**Kick-off: push-along rover gift box**

An online gift shop wants a Valentine's present for couples who like space. It is a palm-sized six-wheel rover model with a hold for a small present. One person pushes it across the table; the other opens it. It must look like a Mars rover, with suspension legs, a camera mast and an arm, and say "love" before it is opened. We expect to sell 100 a year, made to order.

What we need:

- **Present:** up to 50 g and 40 × 30 × 16 mm, such as a ring in a pouch or wrapped sweets. It stays out of sight until opened, and opening takes no tool.
- **Carton:** the finished rover goes into our stock gift carton, 130 × 90 × 110 mm high inside.
- **Mass:** no more than 70 g empty, to keep the postage down.
- **Rolling:** by hand, forwards and backwards, with all six wheels on a flat table.
- **Handling:** people lean on it while they push, so allow 30 N down anywhere on the rim of the hold. Allow 10 N from a finger on the cover and on anything that stands out. They will also pick it up by whatever sticks up.
- **Surroundings:** indoors, 10 to 35 °C.
- **Users:** adults. We will label it as unsuitable for small children, so small parts are allowed.
- **Assembly:** by the shop's staff at an ordinary bench, within 15 minutes. Glue is acceptable.
- **Cost:** no more than €12 to make, labour included, with anything spent up front recovered within the first year's sales.

Colour matters, but there is no time for painting. Processes, materials and suppliers are open.

# The design

**What the table and the hand ask for**

The present is light. The hand sets the loads: 30 N on the rim, against roughly 1 N for the rover and its present. If the hand leans on one side of the hold, and the rover stands on only three of its six wheels, about five sixths of the load can land on the nearest wheel. I therefore size each wheel and its support for 25 N.

Cost settles the process early. Even a €2,000 mould would add €20 to each of the first hundred, so nothing is moulded. I print everything from filament in PLA, which is stiff, cheap and comes in the colours I want. Each piece has one colour: grey tub, black running gear, mast and arm, red hearts and roses. That replaces painting, and it is why the camera's eye is a separate piece. PLA softens near 60 °C, which is fine for 35 °C indoors. I take its strength as about 50 MPa along the layers and only 25 MPa across them, so the printing direction matters in every loaded piece.

**Legs that only look as if they rock**

A real rocker-bogie needs two rockers, two bogies and a link that keeps the tub level. On a flat table all that does nothing, and it adds pivots to print and fit. I make each side one rigid frame: a round top, a long leg to the front wheel, another to the rear, and a short branch to the middle wheel.

The axles stand at 43.3, 0 and −45.5 mm from the tub's middle. The tub is 67 mm long, so both its ends lie between the outer axles and a hand on the rim can't tip the rover. With 25 mm wheels the length is 113.8 mm.

The frame is 5 mm thick with legs 6.8 mm wide, printed outer face down so that the layers run along the legs. The rear wheel has the longest way to its nearest fixing pin, 34.3 mm: 25 N × 34.3 mm on a section modulus of 35.6 mm³ gives 24 MPa.

The same wheel load splays the legs. Its lever to the tub wall is 10.55 mm, so it pulls at the frame's 6 mm square peg with about 36 N. A snap there would work loose, so I glue the peg. Two 3 mm square pins, 21.8 mm apart, set the frame's angle. With 0.15 mm of play round each, the frame could turn 0.8°, which puts the rear wheel 0.6 mm out. Small ribs above and below each pin, crushed by 0.05 mm, take that play out. If the glued peg took no share, the rear wheel's load would put 25 × 56.2 / 21.8 = 64 N on the rear pin. At a 1.5 mm lever that is 21 MPa across the layers.

**Wheels without axles to buy**

Three steel rods across the rover would be strong, but they need cutting, retainers and a stock of parts. I print a stub axle on each wheel instead, and it snaps into a boss on the frame.

The wheel prints axle up, so the axle bends across its layers. An ordinary split pin would have to carry the rover and flex as well. I separate the two jobs. A rigid 6.5 mm journal carries the load; two slim prongs, sunk in grooves along it, only keep the wheel in. The grooves leave an H section with a modulus of 7.4 mm³ in its weak direction. With 25 N at the middle of the tread, 6 mm from the bore's support, that is 20 MPa. Each prong is 1.3 mm thick and 13.3 mm long and closes by 0.35 mm: strain 1.5 × 1.3 × 0.35 / 13.3² = 0.4%.

The bore is 7 mm. Its 0.5 mm of clearance also lets a lightly loaded wheel drop onto the table, which forgives small errors in a rigid six-wheeler.

The middle bosses reach 6 mm under the tub. Its floor is 30.6 mm up, which leaves 12 mm over them for the finger that backs a boss while its wheel is snapped in.

**A hold with a mast in its corner**

The tub is 67 × 49 × 25 mm with 2 mm walls. Pads behind the wall sockets and a filled corner for the mast take some of the room, but a clear block of about 46 × 33 × 18 mm remains.

A hinged lid would need a pin and room to swing beside the mast. A loose one lies inside the rim and lifts straight off. Ten roses cover it, and the tallest stand 8.4 mm above the rim, so they are also the handle. The plate is 1.6 mm thick. A 10 N finger in the middle of the 40 mm span, spread over the 30 mm wide side pads, gives about 8 MPa.

The mast stands square to the cut front right corner, where a filled triangle costs little of the hold. Its head is 7 mm deep, and the lid's corner is cut back 0.3 mm behind it, so the lid passes. The head's lower edge is 80 mm above the table, so it looks over the heart on the arm, which ends at 68 mm. With 10 N at the top, 41.4 mm above the rim, the 6 × 4 mm stem sees 27 MPa; it prints flat, so that runs along the layers. People will lift the rover by this mast, so barbed fingers at its foot hold it in a 20 mm socket. Their ramps are sloped so that a firm pull frees the mast before something breaks.

The arm is a 5 mm square bar that reaches 17.6 mm, with a tab that snaps through the front wall. With 10 N at its end, the tab's weakest place is the 1.6 × 4.2 mm tongue between its spring fingers. It pushes up on the opening's roof with about 21 N, 5.7 mm behind its root, which gives 26 MPa along the layers. The upright heart snaps into the arm. A 10 N push at its top gives 19 MPa in its stem.

**Putting it together**

There are 14 pieces and only three glued joints: two frames and the eye. No part is bought except glue, and there are no cables.

The left frame goes in first, then the right, and the glue sets with all six bosses standing on a flat table. The wheels snap in from outside. The heart goes into the arm and the arm into the tub; the eye is glued to the mast and the mast pushed home. The present and the lid go in last. The lid and mast come off again. The frames don't, so a broken leg costs the tub too.

**Check against the brief**

- **Carton, 130 × 90 × 110 mm:** met, at 113.8 × 79.1 × 97 mm.
- **Present, 40 × 30 × 16 mm:** met and hidden, and the lid lifts off by hand. Its 50 g is small beside the hand load.
- **Mass, 70 g:** about 52 g by estimate, to be weighed. It relies on sparse infill in the thick pieces, while the stresses above are worked for solid sections, so the load tests matter. Before release the mass has to be worked out again with frames, wheels, mast, arm and the arm's heart solid.
- **30 N on the rim:** to be tested, at the corners and over the middle wheels. The journal's 20 MPa and a steady pin's 21 MPa, against 25 across the layers, are the thinnest margins in the design.
- **10 N on cover, mast, arm and heart:** met by calculation for a press on the lid's plate or the arm and a backward push on the mast or the heart, at 27 MPa or less along the layers. Single petals are to be tested, and so are pushes from other sides, above all sideways ones on the arm and its heart, which the tab's slim fingers and tongue resist poorly; I still have to calculate that stress, and thicken the tab if it is too high. A press on the last few millimetres of the arm does tip the rover, because they lie ahead of the front axle. A level push of 10 N on the mast or the heart tips the rover or rolls it away unless it is held. Both points stay open: the front axle must move 7.8 mm forward, to under the arm's end, and the shop must say whether a level push may topple or move the rover.
- **Picking up by the mast or the heart:** to be tested. By the roses, only the lid comes up, which misses the need: it takes a catch on the lid, or the shop's word that the roses need only open it.
- **Six wheels on the table, rolling both ways:** to be tested. It depends on the glue setting on a flat surface, and on an uneven table a rigid frame will lift a wheel.
- **Indoors, 10 to 35 °C:** met. A hot car would warp it.
- **No painting:** met, with each piece printed in its own colour.
- **A Mars rover that says "love":** met, with suspension legs, mast and arm, and two hearts and ten roses in sight while it is shut.
- **Adults only:** the heart should pull out of the arm at roughly 20 N, an estimate to be tested. That suits adults, not small children.
- **Assembly in 15 minutes:** to be tested. The snaps serve it.
- **€12:** not costed; print hours, filament, glue and bench time have yet to be priced. Printing without tooling, one colour per piece and no bought hardware serve it.

design.py (build123d, millimetres) builds the pieces and their assembly, and ends with product, the parts list, where each made piece names the folder of its shop programs. Its other words: bodies: what moves as one, the first standing still; joins: how the copies of a body hold; joints: a tree, each at 0 in the pose drawn; loose: taken away before the rest moves; rolls: how it runs on the floor; order: each copy with the way it comes from, and how far; show: about six seconds of the product at work; along: threaded on before the wire is fixed; carries: the load of its use; yearly: how many are made in a year; spec: the ratings, loads, sizes and flows of such a product; tools: tool points with their payload.

FILE: design.py
"""A printed six-wheel push toy and gift box. +x is forward, +y the rover's left."""
import math

from build123d import *


EDGE = 0.5                  # chamfer on edges that lie on the print bed, and lead-in of pegs and bores
FINE_EDGE = 0.3             # the same on small features
END_GAP = 0.2               # between the end of a peg and the floor of its socket
GLUE_GAP = 0.15             # a side, round a glued peg
PUSH_GAP = 0.1              # a side, round a stem that is pushed into an upright socket
CRUSH_R, CRUSH_BITE = 0.4, 0.05             # round ribs take the play out of a socket; how far each is crushed

# Body
BODY_LENGTH, BODY_WIDTH, BODY_HEIGHT = 67, 49, 25
BODY_Z = 30.6               # clearance under the floor
CORNER_CUT, CORNER_R = 7.5, 6
BILGE, RIM_R = 2.6, 0.8     # chamfer round the floor, and the rim's eased edge
BILGE_R = 1.2               # blends that chamfer into the walls
BILGE_INSIDE = 1.6
WALL = 2
FLOOR = 2
SEAT_Z = 20.4               # top of the pads that carry the lid
SIDE_PAD, FRONT_PAD, PAD_DEPTH = 30, 12, 2.5                # widths of the pads behind the sockets
POST_REACH, LEDGE = 12, 1.6                 # the filled corner that takes the mast

# Side frames
PIVOT_Z, PIVOT_D = 43.4, 16
FRAME_THICK, FRAME_EDGE = 5, 0.7
LEG_WIDTH = 6.8
AXLES_X = {"front": 43.3, "middle": 0, "rear": -45.5}
CROTCH_FRONT_R, CROTCH_UNDER_R = 4, 6
BOSS_D, BOSS_LENGTH = 12, 11
BORE_D = 7
RECESS_D, RECESS_DEPTH = 9, 2
PEG, PEG_LENGTH = 6, 3      # the glue peg behind the round top
PIN, PIN_DROP = 3, 7.6      # a square steady pin behind each long leg, so far under the peg; the two set the frame's angle

# Wheels
WHEEL_D, WHEEL_WIDTH = 25, 9
RIBS, RIB_HEIGHT, RIB_SIZE = 20, 0.6, 0.85  # a rib is a square on edge, of that half diagonal, with its point cut off
DISH_D, DISH_FLOOR_D, DISH_DEPTH = 20, 13.8, 4.8            # the floor reaches the holes, which leaves no feather edge
HOLES, HOLE_D, HOLE_CIRCLE = 9, 3.1, 16.7
BACK_D, BACK_DEPTH = 21.4, 1.4              # the shallow dish on the inboard side
HUB_D, HUB_LENGTH = 10, 0.8                 # thrust ring that runs on the frame
AXLE_D, AXLE_SHORT = 6.5, 1                 # the rigid journal, which ends so far short of the barbs
END_PLAY = 0.25             # at each end of the bore
PRONG_D, PRONG_WIDTH, PRONG_THICK = 6.1, 2.8, 1.3           # two prongs lie sunk in the journal and only keep the wheel in
PRONG_FLOOR, PRONG_GAP = 1.2, 0.5           # web under a prong's root, and the room round it
BARB_D, BARB_LENGTH, BARB_TIP_D, BARB_ANGLE = 7.7, 1.8, 6, 30       # the barb's length and angle
AXLE_SLOT, BARB_WIDTH = 1.8, 5.2
WHEEL_TURNS = {-1: (126, 36, 36), 1: (90, 90, 90)}          # right and left side, front to rear; each stands on a rib

# Mast
MAST_TURN = 45              # it stands square to the cut corner
STEM_WIDTH, STEM_THICK = 6, 4
MAST_RISE = 41.4            # top of the head above the rim
MAST_SOCKET = 20
FINGER_THICK, FINGER_SLOT, FINGER_LENGTH = 1.3, 0.9, 11.4   # a spring finger on each side of the foot
FOOT_BARB, FOOT_LEAD, FOOT_LAND, FOOT_RAMP = 0.6, 1.6, 0.4, 0.35  # its barb: height, and lengths from the foot up
HEAD_WIDTH, HEAD_HEIGHT, HEAD_R = 23.4, 11.6, 3
HEAD_THICK = 7
LOBE_WIDTH, LOBE_DROP, LOBE_R = 5.7, 5, 1.8
EYE_X, EYE_DROP = 6.1, 4.6  # the eye's peg, from the stem's middle and from the top
EYE_WIDTH, EYE_HEIGHT, EYE_THICK, EYE_EDGE = 11.6, 10, 2.4, 0.6
EYE_LOBE_R, EYE_FLANK = 3.3, 30
EYE_TOP = 4.1               # the lobes' tops, above the peg
EYE_PEG, EYE_PEG_LENGTH = 4, 2

# Arm
ARM_Y, ARM_Z = 6.6, 44.4    # middle line and underside
ARM_WIDTH, ARM_THICK, ARM_REACH = 5, 5, 17.6
COLLAR_WIDTH, COLLAR_HEIGHT, COLLAR_THICK, COLLAR_R = 6.2, 6, 1.4, 2.4      # flush with the underside, which lies on the bed
HAND_LENGTH, HAND_WIDTH, HAND_CUT = 11.6, 11.6, 2.2         # the block that holds the heart
TAB_WIDTH, TAB_HEIGHT, TAB_GRIP = 4.6, 4.2, 11
TAB_PLAY, TAB_HEADROOM, TAB_END_PLAY = 0.15, 0.3, 0.2       # a side, under the bridged roof, and behind the barbs
TAB_ROOT, TAB_FINGER, TAB_SLOT = 3, 1, 0.5                  # solid through the wall, then a tongue between two fingers
TAB_TONGUE = 9.6            # the tongue's end, from the wall
TAB_RIB, TAB_RIBS_APART = 1.8, 3.4                          # short ribs, so that a thumb pushes the arm home
TAB_BARB, TAB_LAND, TAB_LEAD = 0.6, 0.5, 2
PAWL_ROOT, PAWL_TIP, PAWL_HEIGHT = 16.4, 10, 3.3            # a pawl on each side of the heart's socket, from the wall
PAWL_THICK, PAWL_THIN = 0.9, 0.6                            # at its root and at its tip
PAWL_GAP, PAWL_HEADROOM = 0.7, 0.8                          # round it, and under the pocket's bridged roof
PAWL_NOSE, PAWL_CATCH = 0.9, 0.35                           # the nose's length, and how far it reaches into the tenon
HEART_X = 10.2              # the heart's stem, from the front wall
HEART_WIDTH, HEART_HEIGHT, HEART_THICK, HEART_EDGE = 16, 16.2, 4.2, 0.4
HEART_LOBE_R, HEART_FLANK = 4.2, 8
HEART_RISE, HEART_STEM = 18.8, 4
HEART_POINT_R = 0.8         # cleft and point of both hearts
TENON_WIDTH, TENON_STEP = 3.6, 0.6          # the stem draws in just above the arm
TENON_LENGTH, TENON_FOOT = 4.3, 1.2         # it stands on the socket's floor; a notch in each flank begins above its foot
TENON_LEAD, PAWL_PLAY = 0.8, 0.15           # the foot's ramp; the room round a pawl's nose in its notch

# Rose lid
LID_THICK, LID_GAP = 1.6, 0.3
PETALS, PETAL_THICK = 3, 0.9
WHORL_STEP, WHORL_DROP = 2.4, 0.2           # each whorl lies so far inside and under the last
CORE_R, CORE_DEPTH = 0.74, 0.42             # the solid heart of a rose, as shares of its radius
NOTCH_WIDTH, NOTCH_DEPTH = 0.6, 0.26        # between two petals, likewise
NOTCH_FLOOR, SHOULDER_R = 0.4, 0.36         # the notch's flat bottom; a petal's round corner, as a share of the radius
FLARE = [(0.76, 0.8), (0.84, 0.38), (1, 0.11)]  # a petal's outside: radius and depth under its top, likewise
ROSE_TURN = -4              # direction of the first notch
LARGE, MEDIUM, SMALL = (9.2, 11.4), (7.5, 8.5), (5.2, 5.4)  # radius, height
ROSES = [(-6.1, -13.8, LARGE), (6.6, 0.3, LARGE), (21, 12.2, LARGE),
         (11.1, -15.3, MEDIUM), (22, -4.7, MEDIUM), (-22, -3.8, MEDIUM), (-23.4, -16.3, SMALL),
         (-8, 7, MEDIUM), (5.5, 15.5, SMALL), (-22, 13.5, MEDIUM)]

# Sizes that follow
AXLE_Z = WHEEL_D / 2
FRAME_Y = BODY_WIDTH / 2 + FRAME_THICK      # outer face of a frame
BORE_LENGTH = BOSS_LENGTH - RECESS_DEPTH
WHEEL_Y = FRAME_Y + END_PLAY + HUB_LENGTH + WHEEL_WIDTH     # outer face of a wheel
PINS_X = [AXLES_X[leg] * PIN_DROP / (PIVOT_Z - AXLE_Z) for leg in ("front", "rear")]     # on the legs' middle lines
POST_DEPTH = WALL + HEAD_THICK              # so that the lid, lifted straight up, passes the mast's head
MAST_LENGTH = MAST_SOCKET + MAST_RISE
CORNER = Pos((BODY_LENGTH - CORNER_CUT) / 2, (CORNER_CUT - BODY_WIDTH) / 2) * Rot(0, 0, MAST_TURN)
MAST_PLACE = CORNER * Pos(0, WALL, BODY_HEIGHT - MAST_SOCKET)  # foot of the stem's front face, in the body


def tub_plan(inset=0.0):
    """The body from above: a rectangle with cut and rounded corners, drawn in by inset."""
    with BuildSketch() as plan:
        Rectangle(BODY_LENGTH - 2 * inset, BODY_WIDTH - 2 * inset)
        chamfer(plan.vertices(), CORNER_CUT - inset * (2 - math.sqrt(2)))
        fillet(plan.vertices(), CORNER_R - inset)
    return plan.sketch


def corner_band(depth):
    """All that lies within depth of the mast's corner, seen from above."""
    with BuildSketch() as band:
        with Locations(CORNER):
            Rectangle(BODY_WIDTH, 2 * depth)
    return band.sketch


def heart_outline(width, height, lobe_r, leave):
    """A heart with its top at y = 0. Each flank leaves its lobe so many degrees under the widest place."""
    lobe = Vector(width / 2 - lobe_r, -lobe_r)
    cleft = Vector(0, lobe.Y + math.sqrt(lobe_r**2 - lobe.X**2))
    flank = lobe + Vector(lobe_r, 0).rotate(Axis.Z, -leave)
    with BuildSketch() as heart:
        with BuildLine():
            top = ThreePointArc(cleft, lobe + Vector(0, lobe_r), flank)
            TangentArc(flank, (0, -height), tangent=top % 1)
            mirror(about=Plane.YZ)
        make_face()
        fillet([v for v in heart.vertices() if abs(v.X) < 1e-3], HEART_POINT_R)
    return heart.sketch


def socket(mouth, width, height, depth):
    """A rectangular socket with a lead-in, going in against the normal of the plane mouth."""
    with BuildPart() as room:
        with BuildSketch(mouth):
            Rectangle(width, height)
        extrude(amount=-depth)
        with BuildSketch(mouth):
            Rectangle(width + 2 * FINE_EDGE, height + 2 * FINE_EDGE)
        with BuildSketch(mouth.offset(-FINE_EDGE)):
            Rectangle(width, height)
        loft()
    return room.part


def crush_rib(length):
    """A round rib with a lead-in at its tip. It runs along +z; its crest lies on that axis and looks along +y."""
    with BuildPart() as rib:
        with Locations((0, -CRUSH_R)):
            Cylinder(CRUSH_R, length, align=(Align.CENTER, Align.CENTER, Align.MIN))
        chamfer(rib.edges().group_by(Axis.Z)[-1], EDGE, FINE_EDGE, reference=rib.faces().filter_by(GeomType.CYLINDER)[0])
    return rib.part


def make_body():
    """The tub. Origin: the middle of its underside."""
    with BuildPart() as body:
        extrude(tub_plan(), BODY_HEIGHT)
        chamfer(body.edges().group_by(Axis.Z)[0], BILGE)
        fillet(body.edges().filter_by(Plane.XY).group_by(Axis.Z)[1], BILGE_R)
        with BuildPart(mode=Mode.PRIVATE) as room:
            with BuildSketch(Plane.XY.offset(FLOOR)):
                add(tub_plan(WALL))
            extrude(amount=BODY_HEIGHT)
            chamfer(room.edges().group_by(Axis.Z)[0], BILGE_INSIDE)

            # The mast's post, and a shelf beside it for the lid's cut corner
            with BuildSketch():
                with Locations((BODY_LENGTH / 2, -BODY_WIDTH / 2)):
                    Rectangle(2 * POST_REACH, 2 * POST_REACH)
                add(corner_band(POST_DEPTH), mode=Mode.INTERSECT)
            extrude(amount=BODY_HEIGHT, mode=Mode.SUBTRACT)
            extrude(corner_band(POST_DEPTH + LEDGE), SEAT_Z, mode=Mode.SUBTRACT)

            # A pad in each corner, so that the lid can't rock
            with BuildSketch():
                add(corner_band(WALL + PAD_DEPTH))
                mirror(about=Plane.XZ)
                mirror(about=Plane.YZ)
            extrude(amount=SEAT_Z, mode=Mode.SUBTRACT)
        add(room.part, mode=Mode.SUBTRACT)
        fillet(body.faces().sort_by(Axis.Z)[-1].outer_wire().edges(), RIM_R)

        # Pads back the wall sockets and carry the lid too
        with BuildSketch(Plane.XY.offset(FLOOR)):
            with GridLocations(0, BODY_WIDTH - 2 * WALL - PAD_DEPTH, 1, 2):
                Rectangle(SIDE_PAD, PAD_DEPTH)
            with Locations((BODY_LENGTH / 2 - WALL, ARM_Y)):
                Rectangle(TAB_GRIP - WALL, FRONT_PAD, align=(Align.MAX, Align.CENTER))
        extrude(amount=SEAT_Z - FLOOR)

        # Glue cavities and pin sockets for the frames, the arm's opening and the mast's socket
        for side in (-1, 1):
            for x, drop, size in ((0, 0, PEG), *((x, PIN_DROP, PIN) for x in PINS_X)):
                mouth = Plane((x, side * BODY_WIDTH / 2, PIVOT_Z - BODY_Z - drop), x_dir=(1, 0, 0), z_dir=(0, side, 0))
                add(socket(mouth, size + 2 * GLUE_GAP, size + 2 * GLUE_GAP, PEG_LENGTH + END_GAP), mode=Mode.SUBTRACT)
        mouth = Plane((BODY_LENGTH / 2, ARM_Y, ARM_Z - BODY_Z + (TAB_HEIGHT + TAB_HEADROOM) / 2), x_dir=(0, 1, 0), z_dir=(1, 0, 0))
        add(socket(mouth, TAB_WIDTH + 2 * TAB_PLAY, TAB_HEIGHT + TAB_HEADROOM, TAB_GRIP), mode=Mode.SUBTRACT)
        mouth = Plane(MAST_PLACE * Pos(0, STEM_THICK / 2, MAST_SOCKET))
        add(socket(mouth, STEM_WIDTH + 2 * PUSH_GAP, STEM_THICK + 2 * PUSH_GAP, MAST_SOCKET), mode=Mode.SUBTRACT)

        # The socket widens at its floor for the mast's barbs; their ramps bear the loaded rover, and let go at a firm pull
        side, land = STEM_WIDTH / 2 + PUSH_GAP, FOOT_LEAD + FOOT_LAND + END_GAP
        with BuildSketch(Plane(MAST_PLACE * Pos(0, STEM_THICK / 2) * Rot(90, 0, 0))):
            Polygon((0, 0), (side + FOOT_BARB, 0), (side + FOOT_BARB, land), (side, land + FOOT_RAMP), (0, land + FOOT_RAMP), align=None)
            mirror(about=Plane.YZ)
        extrude(amount=STEM_THICK / 2 + PUSH_GAP, both=True, mode=Mode.SUBTRACT)
    return body.part


def wheel_boss():
    """A boss along +y, with a plain bore and a recess in which the axle's barbs open."""
    r, bore, recess = BOSS_D / 2, BORE_D / 2, RECESS_D / 2
    with BuildPart() as boss:
        with BuildSketch():
            Polygon((bore + EDGE, 0), (r - FRAME_EDGE, 0), (r, FRAME_EDGE), (r, BOSS_LENGTH - EDGE), (r - EDGE, BOSS_LENGTH),
                    (recess, BOSS_LENGTH), (recess, BORE_LENGTH), (bore, BORE_LENGTH), (bore, EDGE), align=None)
        revolve(axis=Axis.Y)
    return boss.part


def make_right_frame():
    """Rocker and bogie in one piece. Origin: the middle of the round top, on the outer face; +y is inboard."""
    front, middle, rear = (Vector(x, AXLE_Z - PIVOT_Z) for x in AXLES_X.values())
    fork = rear * ((rear.X + middle.X) / 2 / rear.X)    # the bogie's two legs slope alike
    with BuildPart() as frame:
        with BuildSketch(Plane.XZ) as outline:
            Circle(PIVOT_D / 2)
            for start, end in ((Vector(), front), (Vector(), rear), (fork, middle)):
                SlotCenterPoint((start + end) / 2, end, LEG_WIDTH)
            fillet(outline.vertices().sort_by_distance(fork + Vector(LEG_WIDTH, 0))[0], CROTCH_FRONT_R)
            fillet(outline.vertices().sort_by_distance(fork - Vector(0, LEG_WIDTH / 2))[0], CROTCH_UNDER_R)
            with Locations(front, middle, rear):
                Circle(RECESS_D / 2, mode=Mode.SUBTRACT)
        extrude(amount=-FRAME_THICK)
        chamfer(frame.edges().filter_by(Plane.XZ), FRAME_EDGE)
        with Locations(*((axle.X, 0, axle.Y) for axle in (front, middle, rear))):
            add(wheel_boss())

        # Glue peg and steady pins
        with BuildSketch(Plane.XZ.offset(-FRAME_THICK)):
            Rectangle(PEG, PEG)
            with Locations([(x, -PIN_DROP) for x in PINS_X]):
                Rectangle(PIN, PIN)
        extrude(amount=-PEG_LENGTH)
        chamfer(frame.edges(Select.LAST).group_by(Axis.Y)[-1], EDGE)

        # A crush rib above and below each pin leaves the frame no play to turn in
        with Locations([Pos(x, FRAME_THICK, -PIN_DROP) * Rot(-90, 0, 0) for x in PINS_X]):
            with PolarLocations(PIN / 2 + GLUE_GAP + CRUSH_BITE, 2, start_angle=90):
                add(crush_rib(PEG_LENGTH - EDGE), rotation=(0, 0, -90))
    return frame.part


def make_left_frame():
    """The right frame's mirror image; -y is inboard."""
    with BuildPart() as frame:
        add(make_right_frame())
        mirror(about=Plane.XZ, mode=Mode.REPLACE)
    return frame.part


def make_wheel():
    """Ribbed, dished wheel with its stub axle. Origin: the middle of the outer face; +z is inboard."""
    r, axle, back = WHEEL_D / 2, AXLE_D / 2, PRONG_D / 2
    web, hub = WHEEL_WIDTH - BACK_DEPTH, WHEEL_WIDTH + HUB_LENGTH
    root, catch = DISH_DEPTH + PRONG_FLOOR, hub + BORE_LENGTH + 2 * END_PLAY
    knee, end, tip = (root + catch) / 2, catch - AXLE_SHORT, catch + BARB_LENGTH
    inside, flare, groove = back - PRONG_THICK, BORE_D / 2 - back, PRONG_WIDTH / 2 + PRONG_GAP
    cone = BARB_TIP_D / 2 + BARB_LENGTH * math.tan(math.radians(BARB_ANGLE))
    with BuildPart() as wheel:
        with BuildSketch(Plane.XZ):
            Polygon((0, DISH_DEPTH), (DISH_FLOOR_D / 2, DISH_DEPTH), (DISH_D / 2, 0), (r - FINE_EDGE, 0), (r, FINE_EDGE),
                    (r, WHEEL_WIDTH), (BACK_D / 2, WHEEL_WIDTH), (BACK_D / 2 - EDGE, web), (HUB_D / 2, web), (HUB_D / 2, hub),
                    (axle + FINE_EDGE, hub), (axle, hub + FINE_EDGE), (axle, end - FINE_EDGE), (axle - FINE_EDGE, end), (0, end), align=None)
        revolve(axis=Axis.Z)

        # Tread ribs, and the holes between the spokes
        with BuildSketch():
            Circle(r - RIB_HEIGHT)
            with PolarLocations(r - RIB_HEIGHT, RIBS):
                RegularPolygon(RIB_SIZE, 4)
            with PolarLocations(HOLE_CIRCLE / 2, HOLES):
                Circle(HOLE_D / 2, mode=Mode.SUBTRACT)
        extrude(amount=tip, mode=Mode.INTERSECT)

        # Two grooves run down the journal and through the hub; the spine between them stops a prong that is pushed too far
        with BuildSketch(Plane.XZ):
            Polygon((inside - PRONG_GAP, root), (axle + PRONG_GAP, root), (axle + PRONG_GAP, catch),
                    (AXLE_SLOT / 2 - PRONG_GAP, catch), (inside - PRONG_GAP, knee), align=None)
            mirror(about=Plane.YZ)
        extrude(amount=groove, both=True, mode=Mode.SUBTRACT)

        # Under the journal the grooves meet in one pocket, with a gabled roof
        with BuildSketch(Plane.YZ):
            Polygon((0, root), (groove, root), (groove, hub + EDGE - groove), (0, hub + EDGE), align=None)
            mirror(about=Plane.YZ)
        extrude(amount=inside, both=True, mode=Mode.SUBTRACT)

        # A prong stands in each groove, slim where it bends and stout under its head
        # The barbed head is oval, so that it is round when the prongs close
        with BuildPart():
            with BuildSketch(Plane.XZ):
                Polygon((0, root), (back + FINE_EDGE, root), (back, root + 2 * EDGE), (back, catch - flare), (BORE_D / 2, catch),
                        (cone, catch), (BARB_TIP_D / 2, tip), (0, tip), align=None)
            revolve(axis=Axis.Z)
            with BuildSketch(Plane.XZ):
                Polygon((0, root), (inside - FINE_EDGE, root), (inside, root + EDGE), (inside, knee), (AXLE_SLOT / 2, catch),
                        (AXLE_SLOT / 2, tip), (0, tip), align=None)
                mirror(about=Plane.YZ)
            extrude(amount=BARB_D, both=True, mode=Mode.SUBTRACT)
            with BuildSketch(Plane.YZ):
                Polygon((PRONG_WIDTH / 2, root), (cone, root), (cone, end + cone - PRONG_WIDTH / 2), (PRONG_WIDTH / 2, end), align=None)
                mirror(about=Plane.YZ)
            extrude(amount=BARB_D, both=True, mode=Mode.SUBTRACT)
            with BuildSketch():
                SlotOverall(BARB_D, BARB_WIDTH)
            extrude(amount=tip, mode=Mode.INTERSECT)
    return wheel.part


def make_mast():
    """Camera mast. Origin: the foot of the stem's front face, which looks along -y."""
    chin, side, land = MAST_LENGTH - HEAD_HEIGHT, STEM_WIDTH / 2, FOOT_LEAD + FOOT_LAND
    with BuildPart() as mast:
        with BuildSketch(Plane.XZ) as outline:
            with Locations((0, FINGER_LENGTH + FINGER_SLOT)):
                Rectangle(STEM_WIDTH, chin - FINGER_LENGTH - FINGER_SLOT, align=(Align.CENTER, Align.MIN))
            with Locations((0, chin)):
                Rectangle(HEAD_WIDTH, HEAD_HEIGHT, align=(Align.CENTER, Align.MIN))
                with GridLocations(HEAD_WIDTH - LOBE_WIDTH, 0, 2, 1):
                    Rectangle(LOBE_WIDTH, LOBE_DROP, align=(Align.CENTER, Align.MAX))
            fillet(outline.vertices().group_by(Axis.Y)[-1], HEAD_R)
            fillet(outline.vertices().group_by(Axis.Y)[1], LOBE_R)
        extrude(amount=-STEM_THICK)
        chamfer(mast.faces().sort_by(Axis.Y)[0].edges().sort_by(Axis.Z)[1:], EDGE)

        # The foot: a stiff tongue between two barbed fingers
        with BuildSketch(Plane.XZ):
            Polygon((0, 0), (side - FINE_EDGE, 0), (side + FOOT_BARB, FOOT_LEAD), (side + FOOT_BARB, land), (side, land + FOOT_RAMP),
                    (side, FINGER_LENGTH + FINGER_SLOT), (0, FINGER_LENGTH + FINGER_SLOT), align=None)
            with Locations((side - FINGER_THICK - FINGER_SLOT / 2, 0)):
                SlotOverall(2 * FINGER_LENGTH, FINGER_SLOT, rotation=90, mode=Mode.SUBTRACT)
            mirror(about=Plane.YZ)
        extrude(amount=-STEM_THICK)

        # The camera box stands out behind
        with BuildSketch(Plane.XZ.offset(-STEM_THICK)) as box:
            with Locations((0, chin)):
                Rectangle(HEAD_WIDTH, HEAD_HEIGHT, align=(Align.CENTER, Align.MIN))
            fillet(box.vertices().group_by(Axis.Y)[-1], HEAD_R)
        extrude(amount=STEM_THICK - HEAD_THICK)
        chamfer(mast.faces().sort_by(Axis.Y)[-1].edges(), EDGE)

        # Glue cavity for the eye
        mouth = Plane((EYE_X, 0, MAST_LENGTH - EYE_DROP), x_dir=(1, 0, 0), z_dir=(0, -1, 0))
        add(socket(mouth, EYE_PEG + 2 * GLUE_GAP, EYE_PEG + 2 * GLUE_GAP, EYE_PEG_LENGTH + END_GAP), mode=Mode.SUBTRACT)
    return mast.part


def make_eye_heart():
    """Origin: the root of its peg; the show face looks along -y."""
    with BuildPart() as eye:
        with BuildSketch(Plane.XZ):
            with Locations((0, EYE_TOP)):
                add(heart_outline(EYE_WIDTH, EYE_HEIGHT, EYE_LOBE_R, EYE_FLANK))
        extrude(amount=EYE_THICK)
        chamfer(eye.faces().sort_by(Axis.Y)[0].edges(), EYE_EDGE)
        fillet(eye.edges().filter_by(Plane.XZ).group_by(Axis.Y)[1], EYE_EDGE)

        # Square peg that keeps it upright
        with BuildSketch(Plane.XZ):
            Rectangle(EYE_PEG, EYE_PEG)
        extrude(amount=-EYE_PEG_LENGTH)
        chamfer(eye.faces().sort_by(Axis.Y)[-1].edges(), EDGE)
    return eye.part


def make_arm():
    """Origin: on its underside, where it meets the front wall."""
    catch, side = -TAB_GRIP - TAB_END_PLAY, TAB_WIDTH / 2
    tip, tongue = catch - TAB_LAND - TAB_LEAD, side - TAB_FINGER - TAB_SLOT
    cheek, wall, floor = TENON_WIDTH / 2 + PUSH_GAP, HEART_THICK / 2 + PUSH_GAP, ARM_THICK - TENON_LENGTH
    with BuildPart() as arm:
        with BuildSketch() as plan:
            with Locations((ARM_REACH - HAND_LENGTH / 2, 0)):
                Rectangle(HAND_LENGTH, HAND_WIDTH)
            chamfer(plan.vertices(), HAND_CUT)
            Rectangle(ARM_REACH - HAND_CUT, ARM_WIDTH, align=(Align.MIN, Align.CENTER))
        extrude(amount=ARM_THICK)
        chamfer(arm.edges().filter_by(Plane.XY).filter_by(lambda e: e.center().X > EDGE), FINE_EDGE)
        with BuildSketch(Plane.YZ) as collar:
            Rectangle(COLLAR_WIDTH, COLLAR_HEIGHT, align=(Align.CENTER, Align.MIN))
            fillet(collar.vertices().group_by(Axis.Y)[-1], COLLAR_R)
            chamfer(collar.vertices().group_by(Axis.Y)[0], FINE_EDGE)
        extrude(amount=COLLAR_THICK)

        # The tab: a stiff tongue between two fingers, whose barbs open behind the front pad
        with BuildSketch():
            Polygon((0, 0), (0, side), (catch, side), (catch, side + TAB_BARB), (catch - TAB_LAND, side + TAB_BARB),
                    (tip, side - FINE_EDGE), (tip, side - TAB_FINGER), (-TAB_TONGUE, side - TAB_FINGER), (-TAB_TONGUE, 0), align=None)
            with Locations((-TAB_ROOT, tongue + TAB_SLOT / 2)):
                SlotOverall(2 * TAB_GRIP, TAB_SLOT, align=(Align.MAX, Align.CENTER), mode=Mode.SUBTRACT)
            mirror(about=Plane.XZ)
        extrude(amount=TAB_HEIGHT)

        # Crush ribs on root and tongue press the tab onto the floor of its opening, and one on each side centres it
        along_tab = Plane((0, 0, 0), x_dir=(0, -1, 0), z_dir=(-1, 0, 0))
        with Locations(along_tab * Pos(0, TAB_HEIGHT + TAB_HEADROOM + CRUSH_BITE)):
            with Locations((-TAB_RIBS_APART / 2, 0, 0), (TAB_RIBS_APART / 2, 0, 0), (0, 0, TAB_TONGUE - TAB_RIB)):
                add(crush_rib(TAB_RIB))
        with Locations(along_tab * Pos(0, TAB_HEIGHT / 2)):
            with PolarLocations(side + TAB_PLAY + CRUSH_BITE, 2):
                add(crush_rib(TAB_RIB), rotation=(0, 0, -90))

        # Blind socket for the heart, with two pockets from below for the pawls
        add(socket(Plane((HEART_X, 0, ARM_THICK)), 2 * wall, 2 * cheek, TENON_LENGTH), mode=Mode.SUBTRACT)
        with BuildSketch(Plane.YZ.offset(PAWL_ROOT)) as pockets:
            with GridLocations(2 * cheek + PAWL_THICK, 0, 2, 1):
                Rectangle(PAWL_THICK + 2 * PAWL_GAP, PAWL_HEIGHT + PAWL_HEADROOM, align=(Align.CENTER, Align.MIN))
            chamfer(pockets.vertices().group_by(Axis.Y)[-1], EDGE)
        extrude(amount=PAWL_TIP - PAWL_GAP - PAWL_ROOT, mode=Mode.SUBTRACT)

        # The pawls bend along their layers; each nose has a ramp on top and a square underside
        with BuildSketch():
            Polygon((PAWL_TIP, cheek), (PAWL_ROOT, cheek), (PAWL_ROOT, cheek + PAWL_THICK), (PAWL_TIP, cheek + PAWL_THIN), align=None)
            mirror(about=Plane.XZ)
        extrude(amount=PAWL_HEIGHT)
        nose, under = TENON_WIDTH / 2 - PAWL_CATCH, floor + TENON_FOOT + PAWL_PLAY
        with BuildSketch(Plane.YZ.offset(PAWL_TIP)):
            Polygon((cheek, under), (cheek, PAWL_HEIGHT), (nose, PAWL_HEIGHT - TENON_LEAD), (nose, under), align=None)
            mirror(about=Plane.YZ)
        extrude(amount=PAWL_NOSE)

        # A crush rib on each wall keeps the heart from rocking; those at the sides stand behind the pawls
        for x, reach, turn in ((HEART_X, HEART_THICK / 2, 0), (PAWL_TIP - PAWL_GAP - CRUSH_R, TENON_WIDTH / 2, 90)):
            with Locations((x, 0, floor)):
                with PolarLocations(reach - CRUSH_BITE, 2, start_angle=turn):
                    add(crush_rib(TENON_LENGTH), rotation=(0, 0, 90))
    return arm.part


def make_arm_heart():
    """Origin: the middle of the stem, where it enters the arm; the face looks along +x."""
    stem, tenon = HEART_STEM / 2, TENON_WIDTH / 2
    with BuildPart() as heart:
        with BuildSketch(Plane.YZ):
            with Locations((0, HEART_RISE)):
                add(heart_outline(HEART_WIDTH, HEART_HEIGHT, HEART_LOBE_R, HEART_FLANK))
            Polygon((0, -TENON_LENGTH), (tenon - PAWL_CATCH, -TENON_LENGTH), (tenon, TENON_LEAD - TENON_LENGTH), (tenon, 0),
                    (stem, TENON_STEP), (stem, HEART_RISE / 2), (0, HEART_RISE / 2), align=None)
            mirror(about=Plane.YZ)
        extrude(amount=HEART_THICK / 2, both=True)
        chamfer(heart.edges().filter_by(Plane.YZ), HEART_EDGE)

        # Notches for the arm's pawls; behind them the flanks stay whole
        floor, low, high = tenon - PAWL_CATCH - PAWL_PLAY, TENON_FOOT - TENON_LENGTH, PAWL_HEIGHT - ARM_THICK + PAWL_PLAY
        with BuildSketch(Plane.YZ.offset(PAWL_TIP - PAWL_GAP - HEART_X)):
            Polygon((floor, low), (tenon, low), (tenon, high), (floor, high - TENON_LEAD), align=None)
            mirror(about=Plane.YZ)
        extrude(amount=HEART_THICK, mode=Mode.SUBTRACT)
    return heart.part


def whorl(radius, height):
    """A ring of flared petals that stands on z = 0."""
    outside = [Vector(radius * r, height - radius * depth) for r, depth in FLARE]
    lip = [Vector(radius - FINE_EDGE, height), Vector(radius - PETAL_THICK, height)]
    inside = [point - Vector(PETAL_THICK, 0) for point in outside[:-1]] + [lip[-1]]
    half, root, over = radius * NOTCH_WIDTH / 2, height - radius * NOTCH_DEPTH, height + 0.05
    with BuildPart() as petals:
        with BuildSketch(Plane.XZ):
            with BuildLine():
                ThreePointArc(outside)
                Polyline(outside[-1], *lip)
                ThreePointArc(inside)
                Polyline(outside[0], (outside[0].X, 0), (inside[0].X, 0), inside[0])
            make_face()
        revolve(axis=Axis.Z)

        # Notches part the petals and round their shoulders
        with BuildSketch(*(Plane.YZ.rotated((0, 0, k * 360 / PETALS)) for k in range(PETALS))):
            with BuildLine():
                Line((0, root), (NOTCH_FLOOR / 2, root))
                RadiusArc((NOTCH_FLOOR / 2, root), (half, over), radius * SHOULDER_R)
                Line((half, over), (0, over))
                mirror(about=Plane.YZ)
            make_face()
        extrude(amount=radius + PETAL_THICK, mode=Mode.SUBTRACT)
    return petals.part


def rose(radius, height):
    """Whorls one inside the other, each turned by half a petal."""
    with BuildPart() as bloom:
        Cylinder(radius * CORE_R, height - radius * CORE_DEPTH, align=(Align.CENTER, Align.CENTER, Align.MIN))
        for k in range(int(radius // WHORL_STEP)):
            add(whorl(radius - k * WHORL_STEP, height - k * WHORL_DROP), rotation=(0, 0, ROSE_TURN + k * 180 / PETALS))
    return bloom.part


def make_rose_lid():
    """Origin: the middle of the plate's underside."""
    with BuildPart() as lid:
        with BuildSketch():
            add(tub_plan(WALL + LID_GAP))
            add(corner_band(POST_DEPTH + LID_GAP), mode=Mode.SUBTRACT)
        extrude(amount=LID_THICK)
        chamfer(lid.edges().group_by(Axis.Z)[0], EDGE)
        for size in (LARGE, MEDIUM, SMALL):
            with Locations([(x, y, LID_THICK) for x, y, its_size in ROSES if its_size == size]):
                add(rose(*size))
    return lid.part


if __name__ == "__main__":
    wheel = make_wheel()
    body_place = Pos(0, 0, BODY_Z)
    mast_place = body_place * MAST_PLACE
    arm_place = Pos(BODY_LENGTH / 2, ARM_Y, ARM_Z)
    assembly = Compound(children=[
        body_place * make_body(),  # Body-1
        Pos(0, -FRAME_Y, PIVOT_Z) * make_right_frame(),  # Right frame-1
        Pos(0, FRAME_Y, PIVOT_Z) * make_left_frame(),  # Left frame-1
        *[Pos(x, side * WHEEL_Y, AXLE_Z) * Rot(side * 90, 0, turn) * wheel
          for side, turns in WHEEL_TURNS.items() for x, turn in zip(AXLES_X.values(), turns)],  # Wheel
        mast_place * make_mast(),  # Mast-1
        mast_place * Pos(EYE_X, 0, MAST_LENGTH - EYE_DROP) * make_eye_heart(),  # Eye heart-1
        arm_place * make_arm(),  # Arm-1
        arm_place * Pos(HEART_X, 0, ARM_THICK) * make_arm_heart(),  # Arm heart-1
        body_place * Pos(0, 0, SEAT_Z) * make_rose_lid(),  # Rose lid-1
    ])

GREY, BLACK, RED = "#807f78 plastic", "#141416 plastic", "#d8141e plastic"
COLOURS = {"Body": GREY, "Right frame": BLACK, "Left frame": BLACK, "Wheel": BLACK, "Mast": BLACK,
           "Eye heart": RED, "Arm": BLACK, "Arm heart": RED, "Rose lid": RED}
WHEELS = [(f"{hand} {place} wheel", side, x) for hand, side in (("right", -1), ("left", 1)) for place, x in AXLES_X.items()]
WHEEL_COPY = {name: f"Wheel-{k}" for k, (name, _, _) in enumerate(WHEELS, 1)}
MAST_FACING = [math.sin(math.radians(MAST_TURN)), -math.cos(math.radians(MAST_TURN)), 0]
LID_LIFT, LID_SHOWN = 50, 35
GIFT_GRAMS = 50
HAND_NEWTONS, FINGER_NEWTONS = 30, 10       # a hand that leans on it while pushing; a finger on what stands out

product = {
    "name": "Gift box",
    "yearly": 100,
    "pieces": {name: {"folder": name.lower().replace(" ", "_"), "material": "PLA", "finish": colour} for name, colour in COLOURS.items()},
    "bodies": {"chassis": ["Body-1"], "lid": ["Rose lid-1"], **{name: [copy] for name, copy in WHEEL_COPY.items()}},
    "joins": [["Right frame-1", "Body-1", "glue"], ["Left frame-1", "Body-1", "glue"], ["Eye heart-1", "Mast-1", "glue"],
              ["Mast-1", "Body-1", "snap"], ["Arm heart-1", "Arm-1", "snap"], ["Arm-1", "Body-1", "snap"],
              # A wheel's barbs hold it only along its axle: it turns freely on its hinge
              *([WHEEL_COPY[name], "Left frame-1" if side > 0 else "Right frame-1", "snap"] for name, side, _ in WHEELS)],
    "joints": [*({"name": name, "type": "hinge", "on": "chassis", "moves": name, "at": [x, side * FRAME_Y, AXLE_Z], "axis": [0, 1, 0]}
                 for name, side, x in WHEELS),
               # The lid only lies on its pads; once over the rim it is free in the hand
               {"name": "lid", "type": "slide", "on": "chassis", "moves": "lid", "at": [0, 0, BODY_Z + SEAT_Z], "axis": [0, 0, 1],
                "range": [0, LID_LIFT], "loose": True}],
    "rolls": {"along": [1, 0, 0], "wheels": [[name, copy] for name, copy in WHEEL_COPY.items()]},
    "carries": [{"on": ["Body-1"], "newtons": GIFT_GRAMS / 100}],
    "tools": [{"on": "Body-1", "at": [0, 0, BODY_Z + FLOOR], "payload_kg": GIFT_GRAMS / 1000}],
    "order": [{"put": ["Body-1"]},
              # The pins hold both frames at one angle; the glue sets with the six bosses standing on a flat table
              {"put": ["Left frame-1"], "from": [0, 1, 0], "travel": 15},
              {"put": ["Right frame-1"], "from": [0, -1, 0], "travel": 15},
              *({"put": [WHEEL_COPY[name] for name, its_side, _ in WHEELS if its_side == side], "from": [0, side, 0], "travel": 20} for side in (1, -1)),
              {"group": "arm", "steps": [{"put": ["Arm-1"]}, {"put": ["Arm heart-1"], "from": [0, 0, 1], "travel": 10}]},
              {"put": ["@arm"], "from": [1, 0, 0], "travel": 20},
              {"group": "mast", "steps": [{"put": ["Mast-1"]}, {"put": ["Eye heart-1"], "from": MAST_FACING, "travel": 10}]},
              {"put": ["@mast"], "from": [0, 0, 1], "travel": 30},
              {"put": ["Rose lid-1"], "from": [0, 0, 1], "travel": LID_LIFT}],
    "show": [{"move": {"roll": 160}, "seconds": 2.2}, {"move": {"lid": LID_SHOWN}, "seconds": 1.2},
             {"move": {"lid": 0}, "seconds": 1}, {"move": {"roll": 0}, "seconds": 2}],
    "spec": {"size": [114, 79, 97], "grams": 52,
             "loads": [{"on": "Body-1", "newtons": HAND_NEWTONS, "way": [0, 0, -1]},
                       {"on": "Rose lid-1", "newtons": FINGER_NEWTONS, "way": [0, 0, -1]},
                       {"on": "Arm-1", "newtons": FINGER_NEWTONS, "way": [0, 0, -1]},
                       {"on": "Arm heart-1", "newtons": FINGER_NEWTONS, "way": [-1, 0, 0]},
                       {"on": "Mast-1", "newtons": FINGER_NEWTONS, "way": [-v for v in MAST_FACING]}]},
}
